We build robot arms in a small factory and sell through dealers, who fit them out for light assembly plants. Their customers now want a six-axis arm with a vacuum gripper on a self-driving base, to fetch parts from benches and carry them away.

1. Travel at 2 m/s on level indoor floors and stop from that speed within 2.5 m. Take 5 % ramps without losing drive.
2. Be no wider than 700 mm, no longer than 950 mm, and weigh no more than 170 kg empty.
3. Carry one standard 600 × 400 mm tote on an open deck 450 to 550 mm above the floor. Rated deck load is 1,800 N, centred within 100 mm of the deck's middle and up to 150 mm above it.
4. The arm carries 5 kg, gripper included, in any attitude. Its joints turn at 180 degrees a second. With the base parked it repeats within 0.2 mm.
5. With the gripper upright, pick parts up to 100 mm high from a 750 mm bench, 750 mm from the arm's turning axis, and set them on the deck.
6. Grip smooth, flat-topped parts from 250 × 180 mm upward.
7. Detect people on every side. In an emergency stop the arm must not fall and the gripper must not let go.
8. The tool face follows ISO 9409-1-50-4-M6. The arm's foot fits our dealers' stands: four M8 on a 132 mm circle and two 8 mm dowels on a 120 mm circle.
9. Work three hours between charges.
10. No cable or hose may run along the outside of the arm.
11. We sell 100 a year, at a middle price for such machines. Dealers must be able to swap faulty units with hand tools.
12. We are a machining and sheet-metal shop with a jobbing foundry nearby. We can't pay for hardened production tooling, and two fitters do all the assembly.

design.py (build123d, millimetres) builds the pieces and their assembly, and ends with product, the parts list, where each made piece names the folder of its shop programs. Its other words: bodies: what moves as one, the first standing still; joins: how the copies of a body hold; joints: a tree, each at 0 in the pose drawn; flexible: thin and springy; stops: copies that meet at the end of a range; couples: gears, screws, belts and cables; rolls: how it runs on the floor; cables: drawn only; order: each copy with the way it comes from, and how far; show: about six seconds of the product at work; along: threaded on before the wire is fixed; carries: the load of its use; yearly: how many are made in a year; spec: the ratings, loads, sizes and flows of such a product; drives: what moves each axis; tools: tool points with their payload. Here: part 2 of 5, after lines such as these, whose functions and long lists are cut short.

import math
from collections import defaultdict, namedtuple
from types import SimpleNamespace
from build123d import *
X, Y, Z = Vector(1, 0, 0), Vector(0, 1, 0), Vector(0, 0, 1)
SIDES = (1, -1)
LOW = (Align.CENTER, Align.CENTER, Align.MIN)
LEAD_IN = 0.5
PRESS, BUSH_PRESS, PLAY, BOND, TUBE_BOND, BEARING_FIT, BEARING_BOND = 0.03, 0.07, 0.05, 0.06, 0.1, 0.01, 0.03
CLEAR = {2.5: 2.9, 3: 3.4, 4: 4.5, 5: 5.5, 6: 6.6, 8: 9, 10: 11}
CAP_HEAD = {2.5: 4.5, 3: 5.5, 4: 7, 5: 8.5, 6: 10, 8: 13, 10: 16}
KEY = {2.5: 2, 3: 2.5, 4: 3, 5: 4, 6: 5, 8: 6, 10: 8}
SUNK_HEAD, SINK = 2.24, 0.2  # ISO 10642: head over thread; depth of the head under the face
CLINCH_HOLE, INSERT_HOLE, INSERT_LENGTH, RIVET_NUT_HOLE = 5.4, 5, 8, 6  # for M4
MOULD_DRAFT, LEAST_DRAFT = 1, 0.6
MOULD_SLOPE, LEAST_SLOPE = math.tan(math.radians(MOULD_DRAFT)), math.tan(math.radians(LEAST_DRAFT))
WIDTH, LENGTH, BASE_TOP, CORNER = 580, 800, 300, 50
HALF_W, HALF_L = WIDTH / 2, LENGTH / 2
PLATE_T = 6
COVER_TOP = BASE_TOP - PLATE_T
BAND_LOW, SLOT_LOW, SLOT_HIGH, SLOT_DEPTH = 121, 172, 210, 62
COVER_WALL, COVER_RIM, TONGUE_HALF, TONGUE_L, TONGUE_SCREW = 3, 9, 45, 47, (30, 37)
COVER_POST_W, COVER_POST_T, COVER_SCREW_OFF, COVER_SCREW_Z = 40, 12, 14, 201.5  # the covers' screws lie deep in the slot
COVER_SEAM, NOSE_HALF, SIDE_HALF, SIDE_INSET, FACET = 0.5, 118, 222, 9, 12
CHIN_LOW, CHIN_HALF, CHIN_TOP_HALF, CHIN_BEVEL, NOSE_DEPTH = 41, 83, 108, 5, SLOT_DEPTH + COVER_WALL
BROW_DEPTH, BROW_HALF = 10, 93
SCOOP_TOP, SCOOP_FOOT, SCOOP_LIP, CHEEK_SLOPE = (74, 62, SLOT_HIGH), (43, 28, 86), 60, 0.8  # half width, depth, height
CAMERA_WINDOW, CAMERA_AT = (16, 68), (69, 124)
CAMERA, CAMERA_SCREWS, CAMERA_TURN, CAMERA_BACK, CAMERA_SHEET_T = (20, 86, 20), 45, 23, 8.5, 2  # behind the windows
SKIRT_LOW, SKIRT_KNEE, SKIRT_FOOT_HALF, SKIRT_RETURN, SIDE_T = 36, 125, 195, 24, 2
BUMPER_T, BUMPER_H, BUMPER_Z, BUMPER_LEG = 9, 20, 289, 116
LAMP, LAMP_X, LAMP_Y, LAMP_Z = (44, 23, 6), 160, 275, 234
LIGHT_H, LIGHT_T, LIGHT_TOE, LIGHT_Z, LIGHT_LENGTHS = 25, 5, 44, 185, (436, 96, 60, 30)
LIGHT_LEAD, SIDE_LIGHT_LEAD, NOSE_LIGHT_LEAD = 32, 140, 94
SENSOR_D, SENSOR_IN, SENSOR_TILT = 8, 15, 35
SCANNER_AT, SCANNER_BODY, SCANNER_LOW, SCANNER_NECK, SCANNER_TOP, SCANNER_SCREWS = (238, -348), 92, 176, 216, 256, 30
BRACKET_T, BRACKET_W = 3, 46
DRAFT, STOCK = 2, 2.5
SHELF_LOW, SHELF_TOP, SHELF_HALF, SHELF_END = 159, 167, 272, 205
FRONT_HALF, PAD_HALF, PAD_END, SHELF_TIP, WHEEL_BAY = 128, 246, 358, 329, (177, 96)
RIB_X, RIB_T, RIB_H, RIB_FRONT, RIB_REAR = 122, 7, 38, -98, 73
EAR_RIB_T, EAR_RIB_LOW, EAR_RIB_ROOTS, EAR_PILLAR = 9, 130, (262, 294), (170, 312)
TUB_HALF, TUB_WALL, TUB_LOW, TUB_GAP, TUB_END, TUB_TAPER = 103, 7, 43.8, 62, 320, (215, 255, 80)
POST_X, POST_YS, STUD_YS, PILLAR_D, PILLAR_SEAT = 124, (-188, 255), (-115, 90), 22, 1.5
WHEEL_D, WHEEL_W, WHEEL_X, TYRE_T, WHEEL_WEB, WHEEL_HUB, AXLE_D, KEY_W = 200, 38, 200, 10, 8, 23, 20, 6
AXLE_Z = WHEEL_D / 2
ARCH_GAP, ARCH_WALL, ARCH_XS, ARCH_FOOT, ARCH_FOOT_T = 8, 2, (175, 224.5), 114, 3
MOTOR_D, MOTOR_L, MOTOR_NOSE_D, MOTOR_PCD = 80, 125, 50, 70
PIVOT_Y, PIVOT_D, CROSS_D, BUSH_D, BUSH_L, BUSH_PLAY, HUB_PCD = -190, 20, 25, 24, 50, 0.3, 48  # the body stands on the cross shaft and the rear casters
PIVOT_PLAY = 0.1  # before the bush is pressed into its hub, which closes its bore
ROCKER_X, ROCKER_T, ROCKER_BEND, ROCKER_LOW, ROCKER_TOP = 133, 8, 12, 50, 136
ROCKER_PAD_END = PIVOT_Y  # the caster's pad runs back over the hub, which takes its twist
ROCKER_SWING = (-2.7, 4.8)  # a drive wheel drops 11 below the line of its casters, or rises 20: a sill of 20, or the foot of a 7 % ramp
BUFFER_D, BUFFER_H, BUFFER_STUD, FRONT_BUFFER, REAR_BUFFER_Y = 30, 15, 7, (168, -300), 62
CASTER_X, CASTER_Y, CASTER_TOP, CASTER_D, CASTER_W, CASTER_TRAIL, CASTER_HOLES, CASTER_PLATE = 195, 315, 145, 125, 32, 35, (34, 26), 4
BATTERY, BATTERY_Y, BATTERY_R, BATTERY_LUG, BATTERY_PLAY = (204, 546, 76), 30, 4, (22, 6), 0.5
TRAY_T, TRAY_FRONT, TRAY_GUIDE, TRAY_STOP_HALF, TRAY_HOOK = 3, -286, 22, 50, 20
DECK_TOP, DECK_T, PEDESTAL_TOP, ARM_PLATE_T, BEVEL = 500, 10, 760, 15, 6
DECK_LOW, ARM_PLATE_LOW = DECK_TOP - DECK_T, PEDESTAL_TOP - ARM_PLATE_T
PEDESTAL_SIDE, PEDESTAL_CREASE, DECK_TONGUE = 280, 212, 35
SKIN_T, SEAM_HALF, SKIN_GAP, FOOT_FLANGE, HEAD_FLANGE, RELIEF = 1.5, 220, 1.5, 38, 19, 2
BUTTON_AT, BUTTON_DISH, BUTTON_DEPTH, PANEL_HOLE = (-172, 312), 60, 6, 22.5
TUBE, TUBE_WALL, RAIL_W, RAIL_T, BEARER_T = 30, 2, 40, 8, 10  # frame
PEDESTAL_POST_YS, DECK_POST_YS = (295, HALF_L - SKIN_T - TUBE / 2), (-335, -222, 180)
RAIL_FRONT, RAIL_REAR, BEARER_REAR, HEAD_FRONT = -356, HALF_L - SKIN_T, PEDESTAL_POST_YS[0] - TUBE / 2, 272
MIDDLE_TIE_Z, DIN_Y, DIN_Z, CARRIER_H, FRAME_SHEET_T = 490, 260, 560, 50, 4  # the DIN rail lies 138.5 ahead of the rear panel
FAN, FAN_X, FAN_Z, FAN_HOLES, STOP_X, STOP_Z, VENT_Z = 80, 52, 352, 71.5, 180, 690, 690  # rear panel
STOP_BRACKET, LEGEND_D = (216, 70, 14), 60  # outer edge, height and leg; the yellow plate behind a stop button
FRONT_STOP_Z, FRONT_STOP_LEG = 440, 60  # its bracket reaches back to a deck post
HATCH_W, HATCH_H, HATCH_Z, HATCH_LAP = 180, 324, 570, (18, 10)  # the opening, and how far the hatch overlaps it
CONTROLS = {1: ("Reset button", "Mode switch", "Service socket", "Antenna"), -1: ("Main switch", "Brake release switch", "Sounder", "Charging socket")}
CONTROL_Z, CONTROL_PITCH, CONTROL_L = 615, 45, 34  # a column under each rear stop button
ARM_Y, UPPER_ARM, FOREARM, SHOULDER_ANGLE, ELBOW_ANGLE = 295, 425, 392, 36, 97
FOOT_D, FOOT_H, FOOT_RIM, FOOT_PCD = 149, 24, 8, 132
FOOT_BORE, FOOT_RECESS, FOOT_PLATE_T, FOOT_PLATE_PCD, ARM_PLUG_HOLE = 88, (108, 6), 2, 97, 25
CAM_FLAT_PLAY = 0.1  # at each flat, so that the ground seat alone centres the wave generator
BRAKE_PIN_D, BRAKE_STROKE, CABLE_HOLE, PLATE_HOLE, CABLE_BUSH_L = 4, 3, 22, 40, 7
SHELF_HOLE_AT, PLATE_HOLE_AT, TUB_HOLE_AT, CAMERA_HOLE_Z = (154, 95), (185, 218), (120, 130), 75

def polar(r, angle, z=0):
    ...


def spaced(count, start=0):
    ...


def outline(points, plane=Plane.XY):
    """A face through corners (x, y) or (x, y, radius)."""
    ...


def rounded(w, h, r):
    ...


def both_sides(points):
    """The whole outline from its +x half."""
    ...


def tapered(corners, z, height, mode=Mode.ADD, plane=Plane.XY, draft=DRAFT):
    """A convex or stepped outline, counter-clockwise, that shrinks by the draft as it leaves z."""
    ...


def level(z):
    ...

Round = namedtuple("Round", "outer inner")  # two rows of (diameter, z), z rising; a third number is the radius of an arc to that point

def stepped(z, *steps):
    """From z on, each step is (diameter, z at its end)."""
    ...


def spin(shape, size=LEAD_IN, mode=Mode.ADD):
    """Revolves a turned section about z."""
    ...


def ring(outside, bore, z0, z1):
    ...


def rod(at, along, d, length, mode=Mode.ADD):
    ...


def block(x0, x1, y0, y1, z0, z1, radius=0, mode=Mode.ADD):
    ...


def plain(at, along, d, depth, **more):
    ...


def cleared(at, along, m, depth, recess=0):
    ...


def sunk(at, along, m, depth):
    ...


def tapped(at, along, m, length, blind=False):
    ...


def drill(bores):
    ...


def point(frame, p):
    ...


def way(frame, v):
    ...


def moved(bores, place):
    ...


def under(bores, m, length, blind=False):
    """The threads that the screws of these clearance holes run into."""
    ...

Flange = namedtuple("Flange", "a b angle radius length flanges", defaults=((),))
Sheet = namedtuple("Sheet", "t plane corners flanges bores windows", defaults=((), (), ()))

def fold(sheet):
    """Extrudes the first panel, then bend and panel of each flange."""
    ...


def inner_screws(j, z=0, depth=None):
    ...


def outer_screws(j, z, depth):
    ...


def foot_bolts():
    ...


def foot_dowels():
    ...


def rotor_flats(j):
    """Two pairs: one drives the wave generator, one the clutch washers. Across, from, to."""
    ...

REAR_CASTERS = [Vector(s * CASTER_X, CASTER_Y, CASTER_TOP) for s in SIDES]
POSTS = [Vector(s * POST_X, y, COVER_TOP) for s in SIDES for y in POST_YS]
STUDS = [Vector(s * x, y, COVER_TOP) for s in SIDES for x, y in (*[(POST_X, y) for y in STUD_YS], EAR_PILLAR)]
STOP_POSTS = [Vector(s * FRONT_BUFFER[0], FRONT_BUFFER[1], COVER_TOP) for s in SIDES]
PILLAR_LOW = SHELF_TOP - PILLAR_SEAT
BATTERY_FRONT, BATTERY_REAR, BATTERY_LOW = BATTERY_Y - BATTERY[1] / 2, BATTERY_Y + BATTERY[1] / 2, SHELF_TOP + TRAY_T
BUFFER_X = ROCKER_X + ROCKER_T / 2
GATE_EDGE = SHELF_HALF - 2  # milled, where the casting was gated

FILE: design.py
# Bought electronics on the chassis: size, and the middle of the foot
UNITS = {
    "Wheel controller": ((40, 130, 84), [(s * 154, -20, SHELF_TOP) for s in SIDES]),
    "Computer": ((62, 130, 60), [(177, 195, SHELF_TOP)]),
    "Power unit": ((62, 130, 75), [(-177, 195, SHELF_TOP)]),
    "Safety controller": ((62, 60, 80), [(177, -158, SHELF_TOP)]),
    "Light controller": ((62, 60, 60), [(-177, -158, SHELF_TOP)]),
    "Converter": ((110, 120, 50), [(0, 165, TUB_LOW + TUB_WALL)]),
    "Inertial unit": ((40, 26, 22), [(45, -120, TUB_LOW + TUB_WALL)]),
}
EAR, EAR_T = 12, 2
# The arm controller slides in from the rear, its front ear under two shoulder screws; all its sockets face the hatch
ARM_CONTROLLER, ARM_CONTROLLER_AT, CONTROLLER_SCREW_X, CONTROLLER_SOCKET = (168, 451, 150), (0, 55, BASE_TOP), 73, (-35, 128, 12)  # the arm's socket: x, height, length
SHOULDER_SCREW = SimpleNamespace(m=5, thread=7, d=7, shoulder=2.5, head_d=11, head=2.7)  # DIN 923
CONTACT_AT, CONTACT = (0, -190, TUB_LOW), (110, 50, 18)


def ear_screws(size, at=(0, 0, 0)):
    return [cleared(Vector(at) + Vector(0, s * (size[1] + EAR) / 2, EAR_T), -Z, 4, EAR_T) for s in SIDES]


def controller_screws(at=(0, 0, 0)):
    return [cleared(Vector(at) + Vector(s * CONTROLLER_SCREW_X, (ARM_CONTROLLER[1] + EAR) / 2, EAR_T), -Z, 4, EAR_T) for s in SIDES]


def controller_studs(at=(0, 0, 0)):
    return [tapped(Vector(at) + Vector(s * CONTROLLER_SCREW_X, -(ARM_CONTROLLER[1] + EAR) / 2 - 1), -Z, SHOULDER_SCREW.m, PLATE_T) for s in SIDES]


def arch_screws():
    return [cleared((WHEEL_X, s * (ARCH_FOOT - 7), SHELF_TOP + ARCH_FOOT_T), -Z, 4, ARCH_FOOT_T) for s in SIDES]


def caster_screws(at=(0, 0, 0)):
    return [cleared(Vector(at) + Vector(sx * CASTER_HOLES[0], sy * CASTER_HOLES[1], -CASTER_PLATE), Z, 8, CASTER_PLATE) for sx in SIDES for sy in SIDES]


def tongue_screws():
    """From below, through the tongue of the front cover into the tub's floor."""
    x, along = TONGUE_SCREW
    z = CHIN_LOW + (along - 4) * LEAST_SLOPE
    return [cleared((s * x, NOSE_DEPTH - HALF_L + along, z), Z, 4, TUB_LOW - z) for s in SIDES]


def camera_bracket_screws():
    return [cleared((s * 88, 10 - TUB_END, SHELF_TOP + CAMERA_SHEET_T), -Z, 4, CAMERA_SHEET_T) for s in SIDES]


def tray_screws():
    return [sunk((s * 88, y, BATTERY_LOW), -Z, 4, TRAY_T) for s in SIDES for y in (TRAY_FRONT + 14, 0, 280)]


def battery_screws():
    length, t = BATTERY_LUG
    return [cleared((s * 86, BATTERY_REAR + length / 2 - 1, BATTERY_LOW + t), -Z, 6, TRAY_T + t) for s in SIDES]


def contact_screws():
    return [cleared(Vector(CONTACT_AT) + Vector(s * 46, 0, -CONTACT[2]), Z, 4, CONTACT[2], recess=CONTACT[2] - 6) for s in SIDES]


def frame_bolts(side=None):
    return [cleared(p + Z * (PLATE_T + RAIL_T), -Z, 8, PLATE_T + RAIL_T) for p in POSTS if side is None or p.X * side > 0]


def plate_screws():
    return [sunk(p + Z * PLATE_T, -Z, 8, PLATE_T) for p in STUDS]


def stop_post_screws():
    return [sunk(p + Z * PLATE_T, -Z, 8, PLATE_T) for p in STOP_POSTS]


def chassis_cable_ways():
    """Each starts where its bush's flange lies."""
    lean = lambda z: (SHELF_LOW - z - CABLE_HOLE / 2 - 2) * math.tan(math.radians(DRAFT))
    through_shelf = [plain((s * SHELF_HOLE_AT[0], SHELF_HOLE_AT[1], SHELF_TOP), -Z, CABLE_HOLE, SHELF_TOP - SHELF_LOW) for s in SIDES]
    through_tubs = [plain((lean(TUB_HOLE_AT[1]) - TUB_HALF, *TUB_HOLE_AT), X, CABLE_HOLE, TUB_WALL + 3), plain((0, lean(CAMERA_HOLE_Z) - TUB_END, CAMERA_HOLE_Z), Y, CABLE_HOLE, TUB_WALL + 3)]
    return through_shelf + through_tubs + [plain(Vector(CONTACT_AT) + Z * TUB_WALL, -Z, CABLE_HOLE, TUB_WALL)]


def cross_shaft_bores():
    return [plain((TUB_HALF + 1, PIVOT_Y, AXLE_Z), -X, CROSS_D, 2 * TUB_HALF + 2, reamed=True)]


def chassis_bores():
    shelf = SHELF_TOP - SHELF_LOW
    units = [b for size, places in UNITS.values() for at in places for b in under(ear_screws(size, at), 4, shelf if at[2] == SHELF_TOP else TUB_WALL)]
    casters = [b for at in REAR_CASTERS for b in under(caster_screws(at), 8, SHELF_TOP - CASTER_TOP)]
    buffers = [tapped((s * BUFFER_X, REAR_BUFFER_Y, SHELF_LOW), Z, 8, shelf) for s in SIDES]
    return (units + casters + buffers + under(camera_bracket_screws() + tray_screws() + both_ends(arch_screws()), 4, shelf) + under(battery_screws(), 6, shelf)
            + under(contact_screws() + both_ends(tongue_screws()), 4, TUB_WALL) + cross_shaft_bores() + chassis_cable_ways())


def pillar_seats():
    return [plain((p.X, p.Y, SHELF_TOP), -Z, CLEAR[8], SHELF_TOP - SHELF_LOW, recess=(PILLAR_D + 0.5, PILLAR_SEAT)) for p in POSTS + STUDS]


def pillar_section(low=PILLAR_LOW):
    return ring(PILLAR_D, 0, low, COVER_TOP)


def pillar_threads(low=PILLAR_LOW):
    return [tapped((0, 0, z), way, 8, 20, blind=True) for z, way in ((low, Z), (COVER_TOP, -Z))]


def make_pillar(low=PILLAR_LOW):  # carries the top plate and the cabinet's frame; a shorter one hangs from the plate and carries a rocker's front buffer
    with BuildPart() as pillar:
        spin(pillar_section(low))
        drill(pillar_threads(low))
    return pillar.part


def swung(z, y, angle):
    """How high a level face of the rocker stands at y, when the rocker has swung by that angle."""
    return AXLE_Z + (z - AXLE_Z) / math.cos(math.radians(angle)) + (y - PIVOT_Y) * math.tan(math.radians(angle))


STOP_POST_LOW = round(swung(CASTER_TOP + ROCKER_T, FRONT_BUFFER[1] - BUFFER_D / 2, ROCKER_SWING[0]) + BUFFER_H, 1)
TAIL_TOP = round(AXLE_Z + (SHELF_LOW - BUFFER_H - swung(AXLE_Z, REAR_BUFFER_Y + BUFFER_D / 2, ROCKER_SWING[1])) * math.cos(math.radians(ROCKER_SWING[1])), 1)


def tub_outlines(inset=0):
    half, gap, (knee, waist, tail) = TUB_HALF - inset, TUB_GAP + inset, TUB_TAPER
    r = 24 - inset
    rear = [(half, gap, r), (half, knee - inset / 4), (tail - inset, waist - inset / 4), (tail - inset, TUB_END - inset, r)]
    return [both_sides([(p[0], -p[1], *p[2:]) for p in reversed(rear)]), both_sides(rear)]


def ear_ribs():
    """Two ribs from the tub out over a rear caster's pads; they are shallower where the caster lies under them."""
    root, inner, outer, low = TUB_TAPER[2] - TUB_WALL / 2, CASTER_X - CASTER_HOLES[0], CASTER_X + CASTER_HOLES[0], CASTER_TOP + 2
    with BuildPart() as ribs:
        for start, s in zip(EAR_RIB_ROOTS, (-1, 1)):
            line = [(root, start), (inner, CASTER_Y + s * CASTER_HOLES[1]), (outer, CASTER_Y + s * CASTER_HOLES[1])]
            tapered([(x, y - EAR_RIB_T / 2) for x, y in line] + [(x, y + EAR_RIB_T / 2) for x, y in reversed(line)], SHELF_LOW, EAR_RIB_LOW - SHELF_LOW)
        extrude(outline([(root, EAR_RIB_LOW), (HALF_W, EAR_RIB_LOW), (HALF_W, low), (FRONT_HALF, low)], Plane.XZ), -HALF_L, mode=Mode.SUBTRACT)
    return ribs.part


def chassis_casting(stock=0):
    """One casting: two tubs under a shelf, and two ribs that bridge the gap between them; parted under the shelf."""
    shelf = [(FRONT_HALF, -SHELF_TIP, 10), (FRONT_HALF, -SHELF_END, 8), (SHELF_HALF, -SHELF_END, 10), (SHELF_HALF, -WHEEL_BAY[1], 8), (WHEEL_BAY[0], -WHEEL_BAY[1], 8),
             (*WHEEL_BAY, 8), (SHELF_HALF, WHEEL_BAY[1], 8), (SHELF_HALF, SHELF_END), (PAD_HALF, SHELF_END + 30), (PAD_HALF, PAD_END, 12), (FRONT_HALF, PAD_END, 12), (FRONT_HALF, SHELF_TIP, 8)]
    ribs = ear_ribs()
    with BuildPart() as casting:
        tapered(both_sides(shelf), SHELF_LOW, SHELF_TOP - SHELF_LOW)
        for corners in tub_outlines():
            tapered(corners, SHELF_LOW, TUB_LOW - SHELF_LOW)
        add([ribs, ribs.mirror(Plane.YZ)])
        for corners in tub_outlines(TUB_WALL):
            tapered(corners, SHELF_TOP, TUB_LOW + TUB_WALL - SHELF_TOP, Mode.SUBTRACT)
        for x in (RIB_X, -RIB_X - RIB_T):
            tapered([(x, RIB_FRONT), (x + RIB_T, RIB_FRONT), (x + RIB_T, RIB_REAR), (x, RIB_REAR)], SHELF_TOP, RIB_H)
        with Locations(*[(b.at.X, b.at.Y, CASTER_TOP - stock) for at in REAR_CASTERS for b in caster_screws(at)]):
            Cone(10, 11, SHELF_LOW - CASTER_TOP + stock, align=LOW)
    return casting.part


def make_chassis():
    with BuildPart() as chassis:
        add(chassis_casting())
        block(GATE_EDGE, HALF_W, WHEEL_BAY[1] - 10, SHELF_END + 10, SHELF_LOW, SHELF_TOP, mode=Mode.SUBTRACT)
        drill(chassis_bores() + pillar_seats())
    return chassis.part


def tray_sheet():
    """Two guides lead the battery in against a stop, whose hook holds its front down."""
    t, stop = TRAY_T, TRAY_STOP_HALF
    half, root = BATTERY[0] / 2 + BATTERY_PLAY - t, BATTERY_FRONT + t
    rise, first, last = BATTERY[2] + BATTERY_PLAY - 2 * t, root + 50, BATTERY_REAR - 20
    flanges = [Flange((half, first), (half, last), 90, t, TRAY_GUIDE), Flange((-half, last), (-half, first), 90, t, TRAY_GUIDE),
               Flange((-stop, root), (stop, root), 90, t, rise, [Flange((rise, 0), (rise, 2 * stop), 90, t, TRAY_HOOK)])]
    corners = both_sides([(stop + 2 * t, root), (stop + 2 * t, TRAY_FRONT, 4), (half, TRAY_FRONT, 4), (half, SHELF_TIP, 4)])
    bores = tray_screws() + [cleared(b.at - Z * BATTERY_LUG[1], -Z, 6, t) for b in battery_screws()]
    return Sheet(t, level(SHELF_TOP), corners, flanges, bores, [(0, y, 130, 120, 12) for y in (-150, 170)])


def make_battery_shelf():
    with BuildPart() as tray:
        fold(tray_sheet())
    return tray.part


def motor_screws(side):
    return [cleared(Vector(side * (ROCKER_X + ROCKER_T), p.X, AXLE_Z + p.Y), -side * X, 6, ROCKER_T) for p in (polar(MOTOR_PCD / 2, a) for a in spaced(4, 45))]


def hub_screws():
    return [cleared(polar(HUB_PCD / 2, a, ROCKER_T + 6), -Z, 6, 6) for a in spaced(4, 45)]


def axle_frame(side, y, x):
    """z outward along an axle."""
    return Plane((side * x, y, AXLE_Z), x_dir=Y, z_dir=side * X).location


def rocker_sheet(side):
    front, root, tail, over_caster = -CASTER_Y - 38, CASTER_TOP - ROCKER_BEND, REAR_BUFFER_Y + BUFFER_D / 2 + 5, CASTER_D - 1
    nose = [(-268, over_caster), (PIVOT_Y - 38, AXLE_Z - 8), (PIVOT_Y - 32, ROCKER_LOW + 16), (PIVOT_Y, ROCKER_LOW + 8)]  # clear of the caster as it swivels
    corners = [(front, over_caster), *nose, (-60, ROCKER_LOW), (tail, ROCKER_LOW, 30), (tail, TAIL_TOP), (MOTOR_D / 2 + 2, TAIL_TOP),
               (MOTOR_D / 2 - 10, ROCKER_TOP), (ROCKER_PAD_END + 12, ROCKER_TOP), (ROCKER_PAD_END + 12, root), (front, root)]
    pad = Flange((ROCKER_PAD_END, root), (front, root), side * 90, ROCKER_BEND, CASTER_X + 46 - ROCKER_X - ROCKER_T - ROCKER_BEND)
    outer = side * (ROCKER_X + ROCKER_T)
    bores = (motor_screws(side) + under(moved(hub_screws(), axle_frame(side, PIVOT_Y, ROCKER_X)), 6, ROCKER_T)
             + under(caster_screws((side * CASTER_X, -CASTER_Y, CASTER_TOP)), 8, ROCKER_T)
             + [plain((outer, y, AXLE_Z), -side * X, d + 0.3, ROCKER_T) for y, d in ((0, MOTOR_NOSE_D), (PIVOT_Y, 32))])
    return Sheet(ROCKER_T, Plane.YZ.offset(min(outer, side * ROCKER_X)), corners, [pad], bores)


def make_rocker(side):  # carries a gearmotor and a front caster
    with BuildPart() as rocker:
        fold(rocker_sheet(side))
    return rocker.part


def pivot_hub_section():
    return Round(stepped(0, (32, ROCKER_T), (HUB_PCD + 14, ROCKER_T + 6), (34, BUSH_L - 2)), stepped(0, (BUSH_D, BUSH_L - 2)))


def make_pivot_hub():
    with BuildPart() as hub:
        spin(pivot_hub_section())
        drill(hub_screws())
    return hub.part


CROSS_SHOULDER, CROSS_END = ROCKER_X - 1 - BUSH_PLAY, ROCKER_X - 1 + BUSH_L + BUSH_PLAY


def cross_shaft_section():
    return Round(stepped(-CROSS_END, (PIVOT_D - PIVOT_PLAY, -CROSS_SHOULDER), (CROSS_D - 0.03, CROSS_SHOULDER), (PIVOT_D - PIVOT_PLAY, CROSS_END)), stepped(-CROSS_END, (0, CROSS_END)))


def cross_shaft_threads():
    return [tapped((0, 0, s * CROSS_END), -s * Z, 8, 17, blind=True) for s in SIDES]


def make_cross_shaft():
    with BuildPart() as shaft:
        spin(cross_shaft_section())
        drill(cross_shaft_threads())
    return shaft.part


KEY_TOP = AXLE_D / 2 + 2.8  # DIN 6885, 6 x 6


def wheel_section():
    rim = WHEEL_D - 2 * TYRE_T
    return Round(stepped(-WHEEL_HUB, (42, 0), (rim - BOND, WHEEL_W)), stepped(-WHEEL_HUB, (AXLE_D, WHEEL_WEB), (rim - 12, WHEEL_W)))


def make_wheel():
    with BuildPart() as wheel:
        spin(wheel_section())
        block(0, KEY_TOP, -KEY_W / 2, KEY_W / 2, -WHEEL_HUB, WHEEL_WEB, mode=Mode.SUBTRACT)
    return wheel.part


def arch_body(inset):
    """The filled hood, about the wheel at the top of its swing; inset by its wall, the room inside it."""
    inner, outer, radius = ARCH_XS[0] + inset, ARCH_XS[1] - inset, WHEEL_D / 2 + ARCH_GAP + ARCH_WALL - inset
    with BuildPart() as body:
        tapered([(inner, -ARCH_FOOT), (outer, -ARCH_FOOT), (outer, ARCH_FOOT), (inner, ARCH_FOOT)], SHELF_TOP, AXLE_Z, draft=MOULD_DRAFT)
        rod((inner - 1, 0, round(swung(AXLE_Z, 0, ROCKER_SWING[1]))), X, 2 * radius, outer - inner + 2, Mode.INTERSECT)
        fillet([e for e in body.edges() if e.center().Z > SHELF_TOP + 1 and e.length > WHEEL_W * 2], 2 * ARCH_WALL - inset)
    return body.part


def make_wheel_arch():  # a hood over the wheel's bay in the shelf: what the tyre throws falls back to the floor
    with BuildPart() as arch:
        add(arch_body(0))
        block(ARCH_XS[0] + 1, ARCH_XS[1] - 1, -ARCH_FOOT, ARCH_FOOT, SHELF_TOP, SHELF_TOP + ARCH_FOOT_T, 4)
        add(arch_body(ARCH_WALL), mode=Mode.SUBTRACT)
        drill(arch_screws())
    return arch.part


# ---------------------------------------------------------------- Covers of the base

HALF_TURN = Rot(0, 0, 180)
SIDE_X = HALF_W - SIDE_INSET
SLOT_X, SLOT_Y = HALF_W - SLOT_DEPTH, HALF_L - SLOT_DEPTH
SKIRT_X = SLOT_X - COVER_WALL + 2 * SIDE_T
COVER_POSTS = [*[Pos(s * POST_X, COVER_WALL - SLOT_Y) for s in SIDES], *[Pos(SLOT_X - COVER_WALL, s * SIDE_HALF) * Rot(0, 0, 90) for s in SIDES]]  # and the same, half turned


def cover_post_screws():
    return [sunk((s * COVER_POST_W / 4, COVER_POST_T / 2, BASE_TOP), -Z, 5, PLATE_T) for s in SIDES]


def cover_post_bores():
    return under(cover_post_screws(), 5, 12, blind=True) + [tapped((s * COVER_SCREW_OFF, 0, COVER_SCREW_Z), Y, 4, COVER_POST_T) for s in SIDES]


def make_cover_post():  # hangs from the top plate behind a seam, and takes a screw of the cover on each side
    with BuildPart() as post:
        block(-COVER_POST_W / 2, COVER_POST_W / 2, 0, COVER_POST_T, SLOT_LOW, COVER_TOP)
        drill(cover_post_bores())
    return post.part


def corner_screws(side):
    """Of the front corner on that side."""
    return [cleared((side * (POST_X + COVER_SCREW_OFF), -SLOT_Y, COVER_SCREW_Z), Y, 4, COVER_WALL),
            cleared((side * SLOT_X, -SIDE_HALF - COVER_SCREW_OFF, COVER_SCREW_Z), -side * X, 4, COVER_WALL)]


def nose_screws():
    return [cleared((s * (POST_X - COVER_SCREW_OFF), -SLOT_Y, COVER_SCREW_Z), Y, 4, COVER_WALL) for s in SIDES]


def side_screws(x=SKIRT_X):
    """Through the skirt's wall, and the side cover's lip behind it."""
    return [cleared((x, s * (SIDE_HALF - COVER_SCREW_OFF), COVER_SCREW_Z), -X, 4, SIDE_T) for s in SIDES]


def bracket_screws():
    return [sunk((SCANNER_AT[0] - 68, SCANNER_AT[1] + s * 12, BASE_TOP), -Z, 4, PLATE_T) for s in SIDES]


def scanner_screws():
    return [cleared((SCANNER_AT[0] + dx, SCANNER_AT[1] + s * 12, SCANNER_TOP + BRACKET_T), -Z, 5, BRACKET_T) for s in SIDES for dx in (-SCANNER_SCREWS / 2, SCANNER_SCREWS / 2)]


def both_ends(bores):
    return bores + moved(bores, HALF_TURN)


def skin_foot_screws(points):
    return [cleared((x, y, BASE_TOP + SKIN_T), -Z, 4, SKIN_T) for x, y in points]


def side_foot_screws(side):
    return skin_foot_screws([(side * (HALF_W - 30), y) for y in (-310, -100, 100, 310)])


def front_foot_screws():
    return skin_foot_screws([(x, 30 - HALF_L) for x in (-156, 0, 156)])  # the driver passes between the front stop button and its bracket's leg


def plate_cable_ways():
    return [plain((s * PLATE_HOLE_AT[0], PLATE_HOLE_AT[1], BASE_TOP), -Z, PLATE_HOLE, PLATE_T) for s in SIDES]


AIR_WAY = (0, 330, 70, 44, 12)  # the cabinet's fans blow through it into the base


def top_plate_sheet():
    half = [(BROW_HALF, BROW_DEPTH - HALF_L), (NOSE_HALF - 1, -HALF_L), (HALF_W, -HALF_L, CORNER), (HALF_W, HALF_L, CORNER), (NOSE_HALF - 1, HALF_L), (BROW_HALF, HALF_L - BROW_DEPTH)]
    hung = both_ends([b for place in COVER_POSTS for b in moved(cover_post_screws(), place)] + bracket_screws()) + stop_post_screws()
    threads = under(side_foot_screws(1) + side_foot_screws(-1) + front_foot_screws() + controller_screws(ARM_CONTROLLER_AT), 4, PLATE_T) + controller_studs(ARM_CONTROLLER_AT)
    bolts = [cleared(p + Z * PLATE_T, -Z, 8, PLATE_T) for p in POSTS]
    return Sheet(PLATE_T, level(COVER_TOP), both_sides(half), bores=hung + threads + bolts + plate_screws() + plate_cable_ways(), windows=[AIR_WAY])


def make_top_plate():
    with BuildPart() as plate:
        fold(top_plate_sheet())
    return plate.part


def corner_plan(side, inset, z):
    """The outside of a front corner, inset; its two ends lie on the seams."""
    x0, y1, x1, y0 = NOSE_HALF, -SIDE_HALF, HALF_W - inset, inset - HALF_L
    facet = [(x1, y1 - FACET), (x1 - SIDE_INSET, y1)] if inset < SIDE_INSET else [(x1, y1)]
    corners = [(x0, y0), (x1, y0, max(CORNER - inset, 10 - (inset > SLOT_DEPTH) * COVER_WALL)), *facet, (x0, y1)]
    return outline([(side * p[0], *p[1:]) for p in corners], level(z))


def corner_pull(side):
    return Vector(side, -1).normalized()


def corner_level(side, z, rise):
    """A level with the mould's draft: it rises (1) or falls (-1) toward the corner."""
    return Plane((side * SLOT_X, -SIDE_HALF, z), z_dir=Z - corner_pull(side) * rise * LEAST_SLOPE)


def lamp_frames(side):
    """z outward, on the inside of the wall."""
    return [Plane((side * LAMP_X, COVER_WALL - HALF_L, LAMP_Z), x_dir=X, z_dir=-Y).location, Plane((side * (HALF_W - COVER_WALL), -LAMP_Y, LAMP_Z), x_dir=Y, z_dir=side * X).location]


def slot_frames(side, along, z):
    """z outward, on the two slot walls of a corner, so far from its seams."""
    return [Plane((side * (NOSE_HALF + along), -SLOT_Y, z), x_dir=X, z_dir=-Y).location, Plane((side * SLOT_X, -SIDE_HALF - along, z), x_dir=side * Y, z_dir=side * X).location]


def light_length(side):
    return LIGHT_LENGTHS[2 if side > 0 else 1]


def light_frames(side):
    return slot_frames(side, light_length(side) / 2 + 2, LIGHT_Z)


def sensor_frames(side):
    """On the slot's ceiling under each lamp: z downward, x outward."""
    ceiling = corner_level(side, SLOT_HIGH, 1)
    spots = ((Vector(side * LAMP_X, SENSOR_IN - HALF_L, SLOT_HIGH), -Y), (Vector(side * (HALF_W - SENSOR_IN), -LAMP_Y, SLOT_HIGH), side * X))
    return [Plane(at.project_to_plane(ceiling), x_dir=out - ceiling.z_dir * out.dot(ceiling.z_dir), z_dir=-ceiling.z_dir).location for at, out in spots]


def corner_body(side, inset):
    """The filled cover; inset by its wall, the room inside it."""
    with BuildPart() as slot:
        block(-HALF_L, HALF_L, -2 * HALF_L, 0, BAND_LOW, COVER_TOP)
        split(bisect_by=corner_level(side, SLOT_LOW - inset, -1), keep=Keep.TOP)
        split(bisect_by=corner_level(side, SLOT_HIGH + inset, 1), keep=Keep.BOTTOM)
        extrude(corner_plan(side, SLOT_DEPTH + inset, BAND_LOW), COVER_TOP - BAND_LOW, mode=Mode.SUBTRACT)
    with BuildPart() as body:
        extrude(corner_plan(side, inset, BAND_LOW - 5), COVER_TOP - BAND_LOW + 5)
        if inset:
            split(bisect_by=corner_level(side, COVER_TOP - inset, -1), keep=Keep.BOTTOM)
            extrude(corner_plan(side, COVER_RIM, SLOT_HIGH), COVER_TOP - SLOT_HIGH)
        split(bisect_by=corner_level(side, COVER_TOP, -1), keep=Keep.BOTTOM)
        split(bisect_by=corner_level(side, BAND_LOW - 0.5, 1), keep=Keep.TOP)
        add(slot.part, mode=Mode.SUBTRACT)
    return body.part


def scanner_way():
    """The scanner's hood hangs in the slot."""
    with BuildPart() as way_in:
        plane = Plane((*SCANNER_AT, SLOT_LOW), x_dir=corner_pull(1), z_dir=Z)
        extrude(outline([(-100, -48), (45, -43.5, 42), (45, 43.5, 42), (-100, 48)], plane), SLOT_HIGH + 2 * COVER_WALL - SLOT_LOW)
        split(bisect_by=corner_level(1, SLOT_LOW + 1, 1), keep=Keep.TOP)
    return way_in.part


def lamp_window(place):
    return extrude(place * rounded(LAMP[0] + 0.4, LAMP[1] + 0.4, LAMP[2]), COVER_WALL, mode=Mode.PRIVATE)


def corner_bores(side):
    sensor, light = plain(-Z * COVER_WALL, Z, SENSOR_D + 0.4, COVER_WALL), plain((0, 0, 0), -Z, 5, COVER_WALL)
    return corner_screws(side) + [b for hole, places in ((sensor, sensor_frames(side)), (light, slot_frames(side, LIGHT_LEAD, LIGHT_Z))) for place in places for b in moved([hole], place)]


def make_corner_cover(side, drilled=True):
    """The front corner on that side and the rear corner opposite; the right front one has the scanner."""
    with BuildPart() as cover:
        add(corner_body(side, 0))
        add(corner_body(side, COVER_WALL), mode=Mode.SUBTRACT)
        if side > 0:
            add(scanner_way(), mode=Mode.SUBTRACT)
        add([lamp_window(place) for place in lamp_frames(side)], mode=Mode.SUBTRACT)
        if drilled:
            drill(corner_bores(side))
    return cover.part


def scoop_point(row, side=1):
    return Vector(side * row[0], row[1] - HALF_L, row[2])


def cheek_normal(side):
    """Out of the cheek, into the scoop."""
    run = scoop_point(SCOOP_TOP) - scoop_point(SCOOP_FOOT)
    return Vector(-side, -CHEEK_SLOPE, (run.X + CHEEK_SLOPE * run.Y) / run.Z).normalized()


def window_frame(side):
    """On the cheek's face: z out of it, y up the cheek."""
    n, top, foot = cheek_normal(side), scoop_point(SCOOP_TOP, side), scoop_point(SCOOP_FOOT, side)
    x, z = side * CAMERA_AT[0], CAMERA_AT[1]
    y = top.Y - (n.X * (x - top.X) + n.Z * (z - top.Z)) / n.Y
    return Plane((x, y, z), x_dir=(top - foot).cross(n), z_dir=n).location


def camera_frame(side):
    """On the camera's face. The two look 27 degrees across each other and 20 up, and so see 112 degrees of the way ahead."""
    return window_frame(side) * Rot(0, side * CAMERA_TURN, 0) * Pos(0, 0, -CAMERA_BACK)


def camera_screws():
    return [cleared((0, s * CAMERA_SCREWS / 2, -CAMERA[2] - CAMERA_SHEET_T), Z, 3, CAMERA_SHEET_T) for s in SIDES]


def camera_bracket_sheet():
    """A plate that leans like the scoop, with a wing for each camera and a flange on the chassis."""
    t, reach, half, top_half = CAMERA_SHEET_T, 18, CAMERA_SCREWS / 2 + 8, 98
    frame = camera_frame(1)
    up, sight = way(frame, Y), way(frame, Z)
    normal = X.cross(up).normalized()
    angle, lean = normal.get_angle(sight), normal.get_angle(Z)
    setback = t * math.tan(math.radians(angle / 2))
    apex = point(frame, (-reach - setback, 0, -CAMERA[2]))
    plane = Plane(Vector(0, apex.Y, apex.Z) - normal * t, x_dir=X, z_dir=normal)
    along = Vector(up.X, up.dot(plane.y_dir))
    middle = X * apex.X + Z.cross(along) * setback
    on_bend = lambda u, side=1: (side * (middle.X + along.X * u), middle.Y + along.Y * u)
    top, shoulder = (SHELF_TOP - t + t * normal.Z - plane.origin.Z) / plane.y_dir.Z, on_bend(half + 5)
    flanges = [Flange(on_bend(-half), on_bend(half), angle, t, reach + CAMERA[0] / 2), Flange(on_bend(half, -1), on_bend(-half, -1), angle, t, reach + CAMERA[0] / 2),
               Flange((top_half, top), (-top_half, top), -lean, t, 32)]
    bores = camera_bracket_screws() + [b for s in SIDES for b in moved(camera_screws(), camera_frame(s))]
    return Sheet(t, plane, both_sides([on_bend(-half), shoulder, (top_half, shoulder[1] + 6), (top_half, top)]), flanges, bores)


def make_camera_bracket():
    with BuildPart() as bracket:
        fold(camera_bracket_sheet())
    return bracket.part


def nose_recesses(grow):
    """Slot, scoop and brow, grown by the wall for the inside."""
    front = -HALF_L - 10
    top, foot, lip = scoop_point(SCOOP_TOP), scoop_point(SCOOP_FOOT), Vector(0, -HALF_L, SCOOP_LIP)
    brow, chin = Vector(BROW_HALF, BROW_DEPTH - HALF_L, COVER_TOP), Vector(NOSE_HALF - 2, -HALF_L, SLOT_HIGH + 4)
    brow_edge = Vector(chin.X, -HALF_L, COVER_TOP)
    facet = (brow - chin).cross(brow_edge - chin)
    scoop_faces = [(top, X.cross(top - foot)), (foot, X.cross(foot - lip)), *[(scoop_point(SCOOP_TOP, s), cheek_normal(s)) for s in SIDES]]
    brow_faces = [(chin, X.cross(brow - chin)), *[(Vector(s * chin.X, chin.Y, chin.Z), -Vector(s * facet.X, facet.Y, facet.Z) * math.copysign(1, facet.Y)) for s in SIDES]]
    depth = SLOT_DEPTH + 10 + grow
    opening = grow + depth * MOULD_SLOPE
    with BuildPart() as slot:
        tapered(both_sides([(2 * NOSE_HALF, SLOT_LOW - opening), (2 * NOSE_HALF, SLOT_HIGH + opening)]), -front, -depth, plane=Plane.XZ, draft=MOULD_DRAFT)
    solids = [slot.part]
    for faces, z0, z1 in ((scoop_faces, CHIN_LOW, SLOT_HIGH - 5), (brow_faces, SLOT_HIGH, BASE_TOP)):
        solid = Solid.make_box(4 * NOSE_HALF, NOSE_DEPTH + 20, z1 - z0, Plane((-2 * NOSE_HALF, front, z0)))
        for point, normal in faces:
            solid = solid.split(Plane(point - normal.normalized() * grow, z_dir=normal), Keep.TOP)
        solids.append(solid)
    return solids


def nose_body(inset):
    """The filled cover; inset by its wall, the room inside it."""
    half, low, step = NOSE_HALF - COVER_SEAM / 2 - inset, CHIN_LOW + inset, BAND_LOW + inset
    face = [(CHIN_HALF - 0.75 * inset, low), (CHIN_TOP_HALF - 0.75 * inset, step), (half, step), (half, COVER_TOP - inset)]
    with BuildPart() as body:
        tapered(both_sides(face), HALF_L - NOSE_DEPTH, NOSE_DEPTH - inset, plane=Plane.XZ, draft=MOULD_DRAFT)
        split(bisect_by=Plane((0, -HALF_L, CHIN_LOW + CHIN_BEVEL), z_dir=Y + Z).offset(inset), keep=Keep.TOP)  # the bevel under the chin
        add(nose_recesses(inset), mode=Mode.SUBTRACT)
    return body.part

def nose_frames(x):
    """z outward, on the slot's wall to each side of the scoop."""
    return [Plane((s * x, -SLOT_Y, LIGHT_Z), x_dir=X, z_dir=-Y).location for s in SIDES]


def make_nose(cameras, drilled=True):
    """The front cover with its two camera windows; without them, the rear cover."""
    with BuildPart() as nose:
        add(nose_body(0))
        add(nose_body(COVER_WALL), mode=Mode.SUBTRACT)
        tongue = both_sides([(TONGUE_HALF, CHIN_LOW), (TONGUE_HALF, CHIN_LOW + COVER_WALL)])  # ties the chin to the chassis
        tapered(tongue, HALF_L - NOSE_DEPTH, -TONGUE_L, plane=Plane.XZ, draft=LEAST_DRAFT)
        for s in SIDES if cameras else ():  # the windows draw along y
            loft([Pos(0, y, 0) * window_frame(s) * rounded(CAMERA_WINDOW[0] - less, CAMERA_WINDOW[1] - less, 5 - less / 2) for y, less in ((-1, 0), (7, 0.6))], ruled=True, mode=Mode.SUBTRACT)
        drill(nose_screws() + [plain(place.position, Y, 5, COVER_WALL) for place in nose_frames(NOSE_LIGHT_LEAD)] + tongue_screws() * drilled)
    return nose.part


def bumper_plan(z=0, inset=0):
    """About the centre of the corner's radius; the legs run along -x and +y."""
    r0, r1, leg = CORNER, CORNER + BUMPER_T - inset, BUMPER_LEG - inset
    return outline([(-leg, -r0), (-leg, -r1), (r1, -r1, r1), (r1, leg), (r0, leg), (r0, -r0, r0)], level(z))


def make_bumper():
    with BuildPart() as bumper:
        extrude(bumper_plan(-BUMPER_H / 2), BUMPER_H)
        outer = [e for e in bumper.edges() if abs(e.center().Z) > 1 and e.length > 20 and e.distance_to((0, 0, e.center().Z)) > CORNER + 1]
        fillet(outer, 5)
    return bumper.part


def side_cover_sheet():
    t, half = SIDE_T, SIDE_HALF - COVER_SEAM
    z0, z1 = SLOT_HIGH + 2 * t, COVER_TOP - 2 * t
    ceiling, rim = SIDE_X - SKIRT_X - 2 * t, SIDE_X - SKIRT_X - COVER_SEAM  # the rim reaches to the posts
    lip = Flange((ceiling, 0), (ceiling, 2 * half), 90, t, 14)
    flanges = [Flange((half, z1), (-half, z1), -90, t, rim), Flange((-half, z0), (half, z0), -90, t, ceiling, [lip])]
    return Sheet(t, Plane.YZ.offset(SIDE_X - t), [(-half, z0), (half, z0), (half, z1), (-half, z1)], flanges, side_screws(SKIRT_X - t))


def make_side_cover():
    with BuildPart() as cover:
        fold(side_cover_sheet())
    return cover.part


def skirt_sheet():
    t, half = SIDE_T, SIDE_HALF - COVER_SEAM
    top, ledge = SHELF_TOP - t, SIDE_X - SKIRT_X - 3 * t
    wall = Flange((ledge, 0), (ledge, 2 * half), 90, t, SLOT_HIGH - SHELF_TOP - 3 * t)
    knee, foot = (half - 2 * t, SKIRT_KNEE), (SKIRT_FOOT_HALF - 2 * t, SKIRT_LOW)
    back = lambda p: (-p[0], p[1])
    flanges = [Flange((half, top), (-half, top), -90, t, ledge, [wall]), Flange(foot, knee, -90, t, SKIRT_RETURN), Flange(back(knee), back(foot), -90, t, SKIRT_RETURN)]
    lead = plain((SKIRT_X, SIDE_LIGHT_LEAD, LIGHT_Z), -X, 5, t)
    return Sheet(t, Plane.YZ.offset(SIDE_X - t), both_sides([foot, knee, (half, SKIRT_KNEE + 8), (half, top)]), flanges, side_screws() + [lead])


def make_skirt():
    with BuildPart() as skirt:
        fold(skirt_sheet())
    return skirt.part


def scanner_bracket_sheet():
    t, (x, y) = BRACKET_T, SCANNER_AT
    rise = COVER_TOP - SCANNER_TOP - 4 * t
    ear = Flange((rise, 0), (rise, BRACKET_W), -90, t, 36)
    x0, x1, y0, y1 = x - 38, x + 26, y - BRACKET_W / 2, y + BRACKET_W / 2
    return Sheet(t, level(SCANNER_TOP), [(x0, y0), (x1, y0, 4), (x1, y1, 4), (x0, y1)], [Flange((x0, y1), (x0, y0), 90, t, rise, [ear])], scanner_screws() + nut_holes(bracket_screws(), t))


def make_scanner_bracket():
    with BuildPart() as bracket:
        fold(scanner_bracket_sheet())
    return bracket.part


# ---------------------------------------------------------------- Cabinet

SKIN_LOW = BASE_TOP + 2 * SKIN_T
FRAME_LOW = BASE_TOP + RAIL_T
CREASE_ANGLE = math.degrees(math.atan2(PEDESTAL_SIDE - PEDESTAL_CREASE, HALF_W))
ARM_FOOT = Pos(0, ARM_Y, PEDESTAL_TOP + FOOT_H)


def crease_y(x):
    return PEDESTAL_CREASE + abs(x) * math.tan(math.radians(CREASE_ANGLE))


def on_crease(side, along, behind, z):
    """A place so far along one half of the pedestal's front, and so far behind its face."""
    p = Vector(along, behind).rotate(Axis.Z, CREASE_ANGLE)
    return Vector(side * p.X, PEDESTAL_CREASE + p.Y, z)


def deck_screws(points, m=4):
    return [sunk((x, y, DECK_TOP), -Z, m, DECK_T) for x, y in points]


def arm_plate_screws(points, m=4):
    return [sunk((x, y, PEDESTAL_TOP), -Z, m, ARM_PLATE_T) for x, y in points]


def side_head_screws(side):
    x = side * (HALF_W - 13)
    return deck_screws([(x, y) for y in (-310, -40, 230)]) + arm_plate_screws([(x, 318)])


def front_head_screws():
    return deck_screws([(s * 185, 13 - HALF_L) for s in SIDES])


def crease_head_screws():
    return arm_plate_screws([tuple(on_crease(s, along, 13, 0))[:2] for s in SIDES for along in (90, 240)])


def crease_foot_screws():
    return [cleared(on_crease(s, along, 27, DECK_TOP + SKIN_T), -Z, 4, SKIN_T) for s in SIDES for along in (55, 215)]


def bearer_screws(side):
    return deck_screws([(side * POST_X, y) for y in (-290, -70, 135)], 6)


def head_rail_screws(side):
    return arm_plate_screws([(side * POST_X, y) for y in (325, 353)], 8)


def nut_holes(screws, t=SKIN_T):
    return [plain(b.at + b.along * b.depth, b.along, CLINCH_HOLE, t) for b in screws]


def side_skin_sheet(side):
    t, turn = SKIN_T, -90 * side
    end, low, deck, top, tight = HALF_L - CORNER, BASE_TOP + 0.5, DECK_LOW - 0.3, ARM_PLATE_LOW - 0.3, 2 * SKIN_T
    wing = HALF_W - CORNER - SEAM_HALF - SKIN_GAP / 2
    corners = [(-end, low), (end, low), (end, top), (PEDESTAL_SIDE, top), (PEDESTAL_SIDE, deck), (-end, deck)]
    flanges = [Flange((10 - end, SKIN_LOW), (end - 10, SKIN_LOW), turn, t, FOOT_FLANGE),
               Flange((PEDESTAL_SIDE - 20, DECK_LOW - tight), (10 - end, DECK_LOW - tight), turn, t, HEAD_FLANGE),
               Flange((end - 10, ARM_PLATE_LOW - tight), (PEDESTAL_SIDE + 24, ARM_PLATE_LOW - tight), turn, t, HEAD_FLANGE),
               Flange((-end, deck), (-end, low), turn, CORNER - t, wing), Flange((end, low), (end, top), turn, CORNER - t, wing)]
    bores = side_foot_screws(side) + nut_holes(side_head_screws(side))
    return Sheet(t, Plane.YZ.offset(min(side * HALF_W, side * (HALF_W - t))), corners, flanges, bores)


def make_side_skin(side):
    with BuildPart() as skin:
        fold(side_skin_sheet(side))
    return skin.part


def front_panel_sheet():
    t, half, top = SKIN_T, SEAM_HALF - SKIN_GAP / 2, DECK_LOW - 2 * SKIN_T
    flanges = [Flange((-half, SKIN_LOW), (half, SKIN_LOW), -90, t, FOOT_FLANGE), Flange((half, top), (-half, top), -90, t, HEAD_FLANGE)]
    stop = plain((STOP_X, -HALF_L, FRONT_STOP_Z), Y, LEGEND_D + 2, SKIN_T)  # the panel passes over the stop button, which stands on the frame
    bores = front_foot_screws() + nut_holes(front_head_screws()) + [stop]
    return Sheet(t, Plane.XZ.offset(HALF_L - t), both_sides([(half, SKIN_LOW), (half, top)]), flanges, bores)


def make_front_panel():
    with BuildPart() as panel:
        fold(front_panel_sheet())
    return panel.part


def pedestal_front_sheet():
    t, radius = SKIN_T, 3
    start = (radius + t) * math.tan(math.radians(CREASE_ANGLE))
    reach = (HALF_W - t - 0.3) / math.cos(math.radians(CREASE_ANGLE)) - start
    low, high, tight = DECK_TOP + 0.3, ARM_PLATE_LOW - 0.3, 2 * t
    plane = Plane(on_crease(1, start, t, 0), x_dir=polar(1, CREASE_ANGLE), z_dir=polar(1, CREASE_ANGLE - 90))
    foot, head = DECK_TOP + tight, ARM_PLATE_LOW - tight
    left = Flange((0, high), (0, low), -2 * CREASE_ANGLE, radius, reach,
                  [Flange((reach - 30, high - foot), (16, high - foot), -90, t, 31), Flange((16, high - head), (reach - 30, high - head), -90, t, HEAD_FLANGE)])
    flanges = [Flange((16, foot), (reach - 30, foot), -90, t, 31), Flange((reach - 30, head), (16, head), -90, t, HEAD_FLANGE), left]
    return Sheet(t, plane, [(0, low), (reach, low), (reach, high), (0, high)], flanges, crease_foot_screws() + nut_holes(crease_head_screws()))


def make_pedestal_front():
    with BuildPart() as front:
        fold(pedestal_front_sheet())
    return front.part


def rear_panel_screws():
    return [cleared((s * POST_X, HALF_L, z), -Y, 4, SKIN_T) for s in SIDES for z in (335, 520, 705)]


def fan_screws():
    return [cleared((s * FAN_X + dx * FAN_HOLES / 2, HALF_L, FAN_Z + dz * FAN_HOLES / 2), -Y, 4, SKIN_T) for s in SIDES for dx in SIDES for dz in SIDES]


def on_rear_panel(x, z, inset=0):
    """z outward."""
    return Plane((x, HALF_L - inset, z), x_dir=X, z_dir=Y).location


def control_places(inset=0):
    return {piece: on_rear_panel(s * STOP_X, CONTROL_Z - k * CONTROL_PITCH, inset) for s in SIDES for k, piece in enumerate(CONTROLS[s])}


def vents(z):
    return [(s * FAN_X, z + 8 * k, 56, 4, 1.9) for s in SIDES for k in range(-3, 4)]


def hatch_screws():
    x, rise = (HATCH_W + HATCH_LAP[0]) / 2, HATCH_H / 2 - HATCH_LAP[1]
    return [cleared((s * x, HALF_L + SKIN_T, HATCH_Z + k * rise), -Y, 4, SKIN_T) for s in SIDES for k in (-1, 0, 1)]


def hatch_sheet():
    half, rise = HATCH_W / 2 + HATCH_LAP[0], HATCH_H / 2 + HATCH_LAP[1]
    return Sheet(SKIN_T, Plane.XZ.offset(-HALF_L - SKIN_T), both_sides([(half, HATCH_Z - rise, 6), (half, HATCH_Z + rise, 6)]), bores=hatch_screws(), windows=vents(VENT_Z))


def make_hatch():  # carries no wire; behind it lie both plugs of the arm's lead, the arm controller's sockets and the DIN rail
    with BuildPart() as hatch:
        fold(hatch_sheet())
    return hatch.part


def rear_panel_sheet():
    half = SEAM_HALF - SKIN_GAP / 2
    stops = [plain((s * STOP_X, HALF_L, STOP_Z), -Y, LEGEND_D + 2, SKIN_T) for s in SIDES]  # the panel passes over the stop buttons, which stand on the frame
    controls = [plain(place.position, -Y, PANEL_HOLE, SKIN_T) for place in control_places().values()]
    corners = both_sides([(half, BASE_TOP + 0.5, 2), (half, ARM_PLATE_LOW - 0.3, 2)])
    bores = rear_panel_screws() + fan_screws() + nut_holes(hatch_screws()) + stops + controls
    return Sheet(SKIN_T, Plane.XZ.offset(-HALF_L), corners, bores=bores, windows=[*vents(FAN_Z), (0, HATCH_Z, HATCH_W, HATCH_H, 10)])


def make_rear_panel():
    with BuildPart() as panel:
        fold(rear_panel_sheet())
    return panel.part


def deck_corners():
    """The tongue at the rear reaches under the pedestal's front, between the side skins."""
    inner, step = HALF_W - SKIN_T - 0.5, PEDESTAL_SIDE - 0.3
    return both_sides([(HALF_W, -HALF_L, CORNER), (HALF_W, step), (inner - 8, step, 6), (inner - 8, crease_y(inner - 8) + DECK_TONGUE), (0, PEDESTAL_CREASE + DECK_TONGUE)])


def deck_bevel_corners():
    """The bevel runs along the sides and the front, and out at the rear."""
    return both_sides([(HALF_W, -HALF_L, CORNER), (HALF_W, HALF_L)])


def deck_bores():
    edge = [b for s in SIDES for b in side_head_screws(s)[:3] + bearer_screws(s)] + front_head_screws()
    return edge + under(crease_foot_screws(), 4, DECK_T)


def make_deck():
    with BuildPart() as bevelled:
        extrude(outline(deck_bevel_corners(), level(DECK_LOW)), DECK_T)
        chamfer(bevelled.faces().sort_by(Axis.Z)[-1].edges(), BEVEL)
    with BuildPart() as deck:
        extrude(outline(deck_corners(), level(DECK_LOW)), DECK_T)
        add(bevelled.part, mode=Mode.INTERSECT)
        drill(deck_bores())
    return deck.part


def arm_plate_corners():
    return both_sides([(0, PEDESTAL_CREASE), (HALF_W, PEDESTAL_SIDE), (HALF_W, HALF_L, CORNER)])


def arm_plate_bores():
    edge = [b for s in SIDES for b in side_head_screws(s)[3:] + head_rail_screws(s)] + crease_head_screws()
    dowels = [plain(b.at, -Z, 8, 10, through=False, reamed=True) for b in moved(foot_dowels(), ARM_FOOT)]
    button = plain((*BUTTON_AT, PEDESTAL_TOP), -Z, PANEL_HOLE, ARM_PLATE_T, recess=(BUTTON_DISH, BUTTON_DEPTH))
    return edge + under(moved(foot_bolts(), ARM_FOOT), 8, ARM_PLATE_T) + dowels + [button, plain((0, ARM_Y, PEDESTAL_TOP), -Z, ARM_PLUG_HOLE, ARM_PLATE_T)]


def make_arm_plate():
    with BuildPart() as plate:
        extrude(outline(arm_plate_corners(), level(ARM_PLATE_LOW)), ARM_PLATE_T)
        chamfer(plate.faces().sort_by(Axis.Z)[-1].edges(), BEVEL)
        drill(arm_plate_bores())
    return plate.part


# The welded frame. Each bearer ties a pedestal post to the deck posts, so that the arm's moment reaches both bolts of its side.
# Bars and posts are drawn at x = 0; posts stand on z = 0.
Bar = namedtuple("Bar", "front rear low t bores")
PEDESTAL_POST, DECK_POST, CROSS_TUBE = ARM_PLATE_LOW - BEARER_T - FRAME_LOW, DECK_LOW - BEARER_T - FRAME_LOW, 2 * POST_X - TUBE
CENTRED, DIN_SCREW_X = Pos(-POST_X, 0, 0), 92


def base_rail():
    return Bar(RAIL_FRONT, RAIL_REAR, BASE_TOP, RAIL_T, [b._replace(depth=RAIL_T) for b in moved(frame_bolts(1), CENTRED)])


def deck_bearer():
    access = [plain((0, y, DECK_LOW), -Z, CAP_HEAD[8] + 2, BEARER_T) for y in POST_YS]
    return Bar(RAIL_FRONT, BEARER_REAR, DECK_LOW - BEARER_T, BEARER_T, access + under(moved(bearer_screws(1), CENTRED), 6, BEARER_T))


def head_rail():
    return Bar(HEAD_FRONT, RAIL_REAR, ARM_PLATE_LOW - BEARER_T, BEARER_T, under(moved(head_rail_screws(1), CENTRED), 8, BEARER_T))


def make_bar(bar):
    with BuildPart() as flat:
        block(-RAIL_W / 2, RAIL_W / 2, bar.front, bar.rear, bar.low, bar.low + bar.t)
        drill(bar.bores)
    return flat.part


def vent_bore():
    return [plain((TUBE / 2, 0, 40), -X, 4, TUBE_WALL + 1)]


def rivet_nut_hole(at, along):
    return plain(at, along, RIVET_NUT_HOLE, TUBE_WALL + 1, sink=RIVET_NUT_HOLE + 1)


def rear_post_bores():
    return [rivet_nut_hole((0, TUBE / 2, b.at.Z - FRAME_LOW), -Y) for b in rear_panel_screws()[:3]]


def make_frame_tube(length, bores):
    with BuildPart() as tube:
        extrude(rounded(TUBE, TUBE, 2 * TUBE_WALL), length)
        extrude(rounded(TUBE - 2 * TUBE_WALL, TUBE - 2 * TUBE_WALL, TUBE_WALL), length, mode=Mode.SUBTRACT)
        drill(bores)
    return tube.part


DIN_FRAME, DIN_LENGTH, DIN_SCREWS = Pos(0, DIN_Y, DIN_Z), 2 * DIN_SCREW_X + 16, [cleared((s * DIN_SCREW_X, 1, 0), -Y, 4, 1) for s in SIDES]


def rail_carrier_sheet():
    t, low, high = FRAME_SHEET_T, DIN_Z - CARRIER_H / 2, DIN_Z + CARRIER_H / 2
    half, leg = CROSS_TUBE / 2 - 2 * t, PEDESTAL_POST_YS[0] + 5 - DIN_Y - t
    flanges = [Flange((half, low), (half, high), -90, t, leg), Flange((-half, high), (-half, low), -90, t, leg)]
    return Sheet(t, Plane.XZ.offset(-DIN_Y), both_sides([(half, low), (half, high)]), flanges, under(moved(DIN_SCREWS, DIN_FRAME), 4, t))


def make_rail_carrier():  # welded between the front posts; it sets the DIN rail forward, into the pedestal's crease
    with BuildPart() as carrier:
        fold(rail_carrier_sheet())
    return carrier.part


def stop_bracket_sheet(leg=STOP_BRACKET[2]):
    t, (edge, height, _) = FRAME_SHEET_T, STOP_BRACKET
    root, half = POST_X + TUBE / 2 + 2 * t, height / 2
    corners = [(root, -half), (edge, -half, 8), (edge, half, 8), (root, half)]
    return Sheet(t, Plane.XZ.offset(-RAIL_REAR), corners, [Flange((root, half), (root, -half), 90, t, leg)], [plain((STOP_X, RAIL_REAR, 0), -Y, PANEL_HOLE, t)])


def make_stop_bracket(leg=STOP_BRACKET[2]):  # welded to a rear post, or by a longer leg to a front one; a blow of 300 N on its button makes 70 MPa
    with BuildPart() as bracket:
        fold(stop_bracket_sheet(leg))
    return bracket.part


# ---------------------------------------------------------------- Bought parts
# Every screw of the arm, the gripper and the running gear is set with medium threadlocker. The reducers take the full rings of screws that their
# catalogue asks, in grade 12.9: the 16 M4 of a large joint's output hold 400 N m by friction, against the 260 at which its brake slips.
# Screws that clamp ABS (caps, wheel arches) have a dry nylon patch in place of the threadlocker, which would crack it.

def hex_socket(m, top, depth):
    extrude(level(top) * hexagon(KEY[m]), -depth, mode=Mode.SUBTRACT)


def hexagon(across):
    return outline([tuple(polar(across / math.sqrt(3), a))[:2] for a in spaced(6)])


def shank(m, length):
    return [(0.8 * m, -length), (m, 0.1 * m - length)]


def make_cap_screw(m, length):
    with BuildPart() as screw:
        spin(Round([*shank(m, length), (m, 0), (CAP_HEAD[m], 0), (CAP_HEAD[m], 0.9 * m), (CAP_HEAD[m] - 0.2 * m, m)], stepped(-length, (0, m))), 0)
        hex_socket(m, m, 0.55 * m)
    return screw.part


def make_sunk_screw(m, length):
    with BuildPart() as screw:
        spin(Round([*shank(m, length), (m, (1 - SUNK_HEAD) * m / 2), (SUNK_HEAD * m, 0)], stepped(-length, (0, 0))), 0)
        hex_socket(m - 1 if m - 1 in KEY else m - 2 if m > 3 else 2.5, 0, 0.44 * m)
    return screw.part


def make_button_screw(m, length):
    with BuildPart() as screw:
        spin(Round([*shank(m, length), (m, 0), (1.9 * m, 0), (1.9 * m, 0.08 * m), (1.5 * m, 0.35 * m), (0.8 * m, 0.55 * m)], stepped(-length, (0, 0.55 * m))), 0)
        hex_socket(3, 0.55 * m, 0.3 * m)
    return screw.part


def make_ring(outside, bore, z0, z1, lead_in=0):
    with BuildPart() as part:
        spin(ring(outside, bore, z0, z1), lead_in)
    return part.part


def make_turned(z, *steps, bore=0):
    with BuildPart() as part:
        spin(Round(stepped(z, *steps), stepped(z, (bore, steps[-1][1]))), 0)
    return part.part


def make_bearing_ring(sizes, outer):
    bore, outside, width = sizes
    split_d = bore + (outside - bore) * (0.33 if bore > 20 else 0.45)
    return make_ring(outside, split_d + 0.3, 0, width, 0.3) if outer else make_ring(split_d - 0.1, bore, 0, width, 0.3)


def make_circular_spline(j):
    with BuildPart() as spline:
        spin(ring(j.spline_d, j.spline_bore, j.web, j.roller_z))
        drill(inner_screws(j, j.web, j.spline_h))
    return spline.part


def roller_threads(j):
    return [b._replace(d=j.m) for b in under(inner_screws(j, j.web, j.spline_h), j.m, j.roller_h - 1)]


def make_roller_inner(j):
    with BuildPart() as race:
        spin(ring(j.roller_d, j.roller_bore, j.roller_z, j.hat_z - 1))
        drill(roller_threads(j))
    return race.part


def make_roller_outer(j):
    with BuildPart() as race:
        spin(ring(j.bore - PLAY, j.roller_d + 0.2, j.roller_z + 1, j.hat_z))
        drill(outer_screws(j, j.roller_z + 1, j.roller_h - 1))
    return race.part


def make_flexspline(j):
    cup, low = j.spline_bore - 0.2, j.web + 1
    with BuildPart() as hat:
        spin(Round(stepped(low, (cup, j.hat_z), (j.bore - PLAY, j.plate_z)), stepped(low, (cup - 1.4, j.hat_z + 0.6), (j.roller_d, j.plate_z))), 0)
        drill(outer_screws(j, j.hat_z, j.hat))
    return hat.part


def make_wave_generator(j):
    across, low, high = rotor_flats(j)[0]
    with BuildPart() as cam:
        spin(ring(j.spline_bore - 1.8, j.nose, low, high))
        for s in SIDES:
            block(s * (across / 2 + CAM_FLAT_PLAY), s * (j.nose / 2 + 1), -j.nose / 4, j.nose / 4, low + LEAD_IN, high - LEAD_IN)
    return cam.part
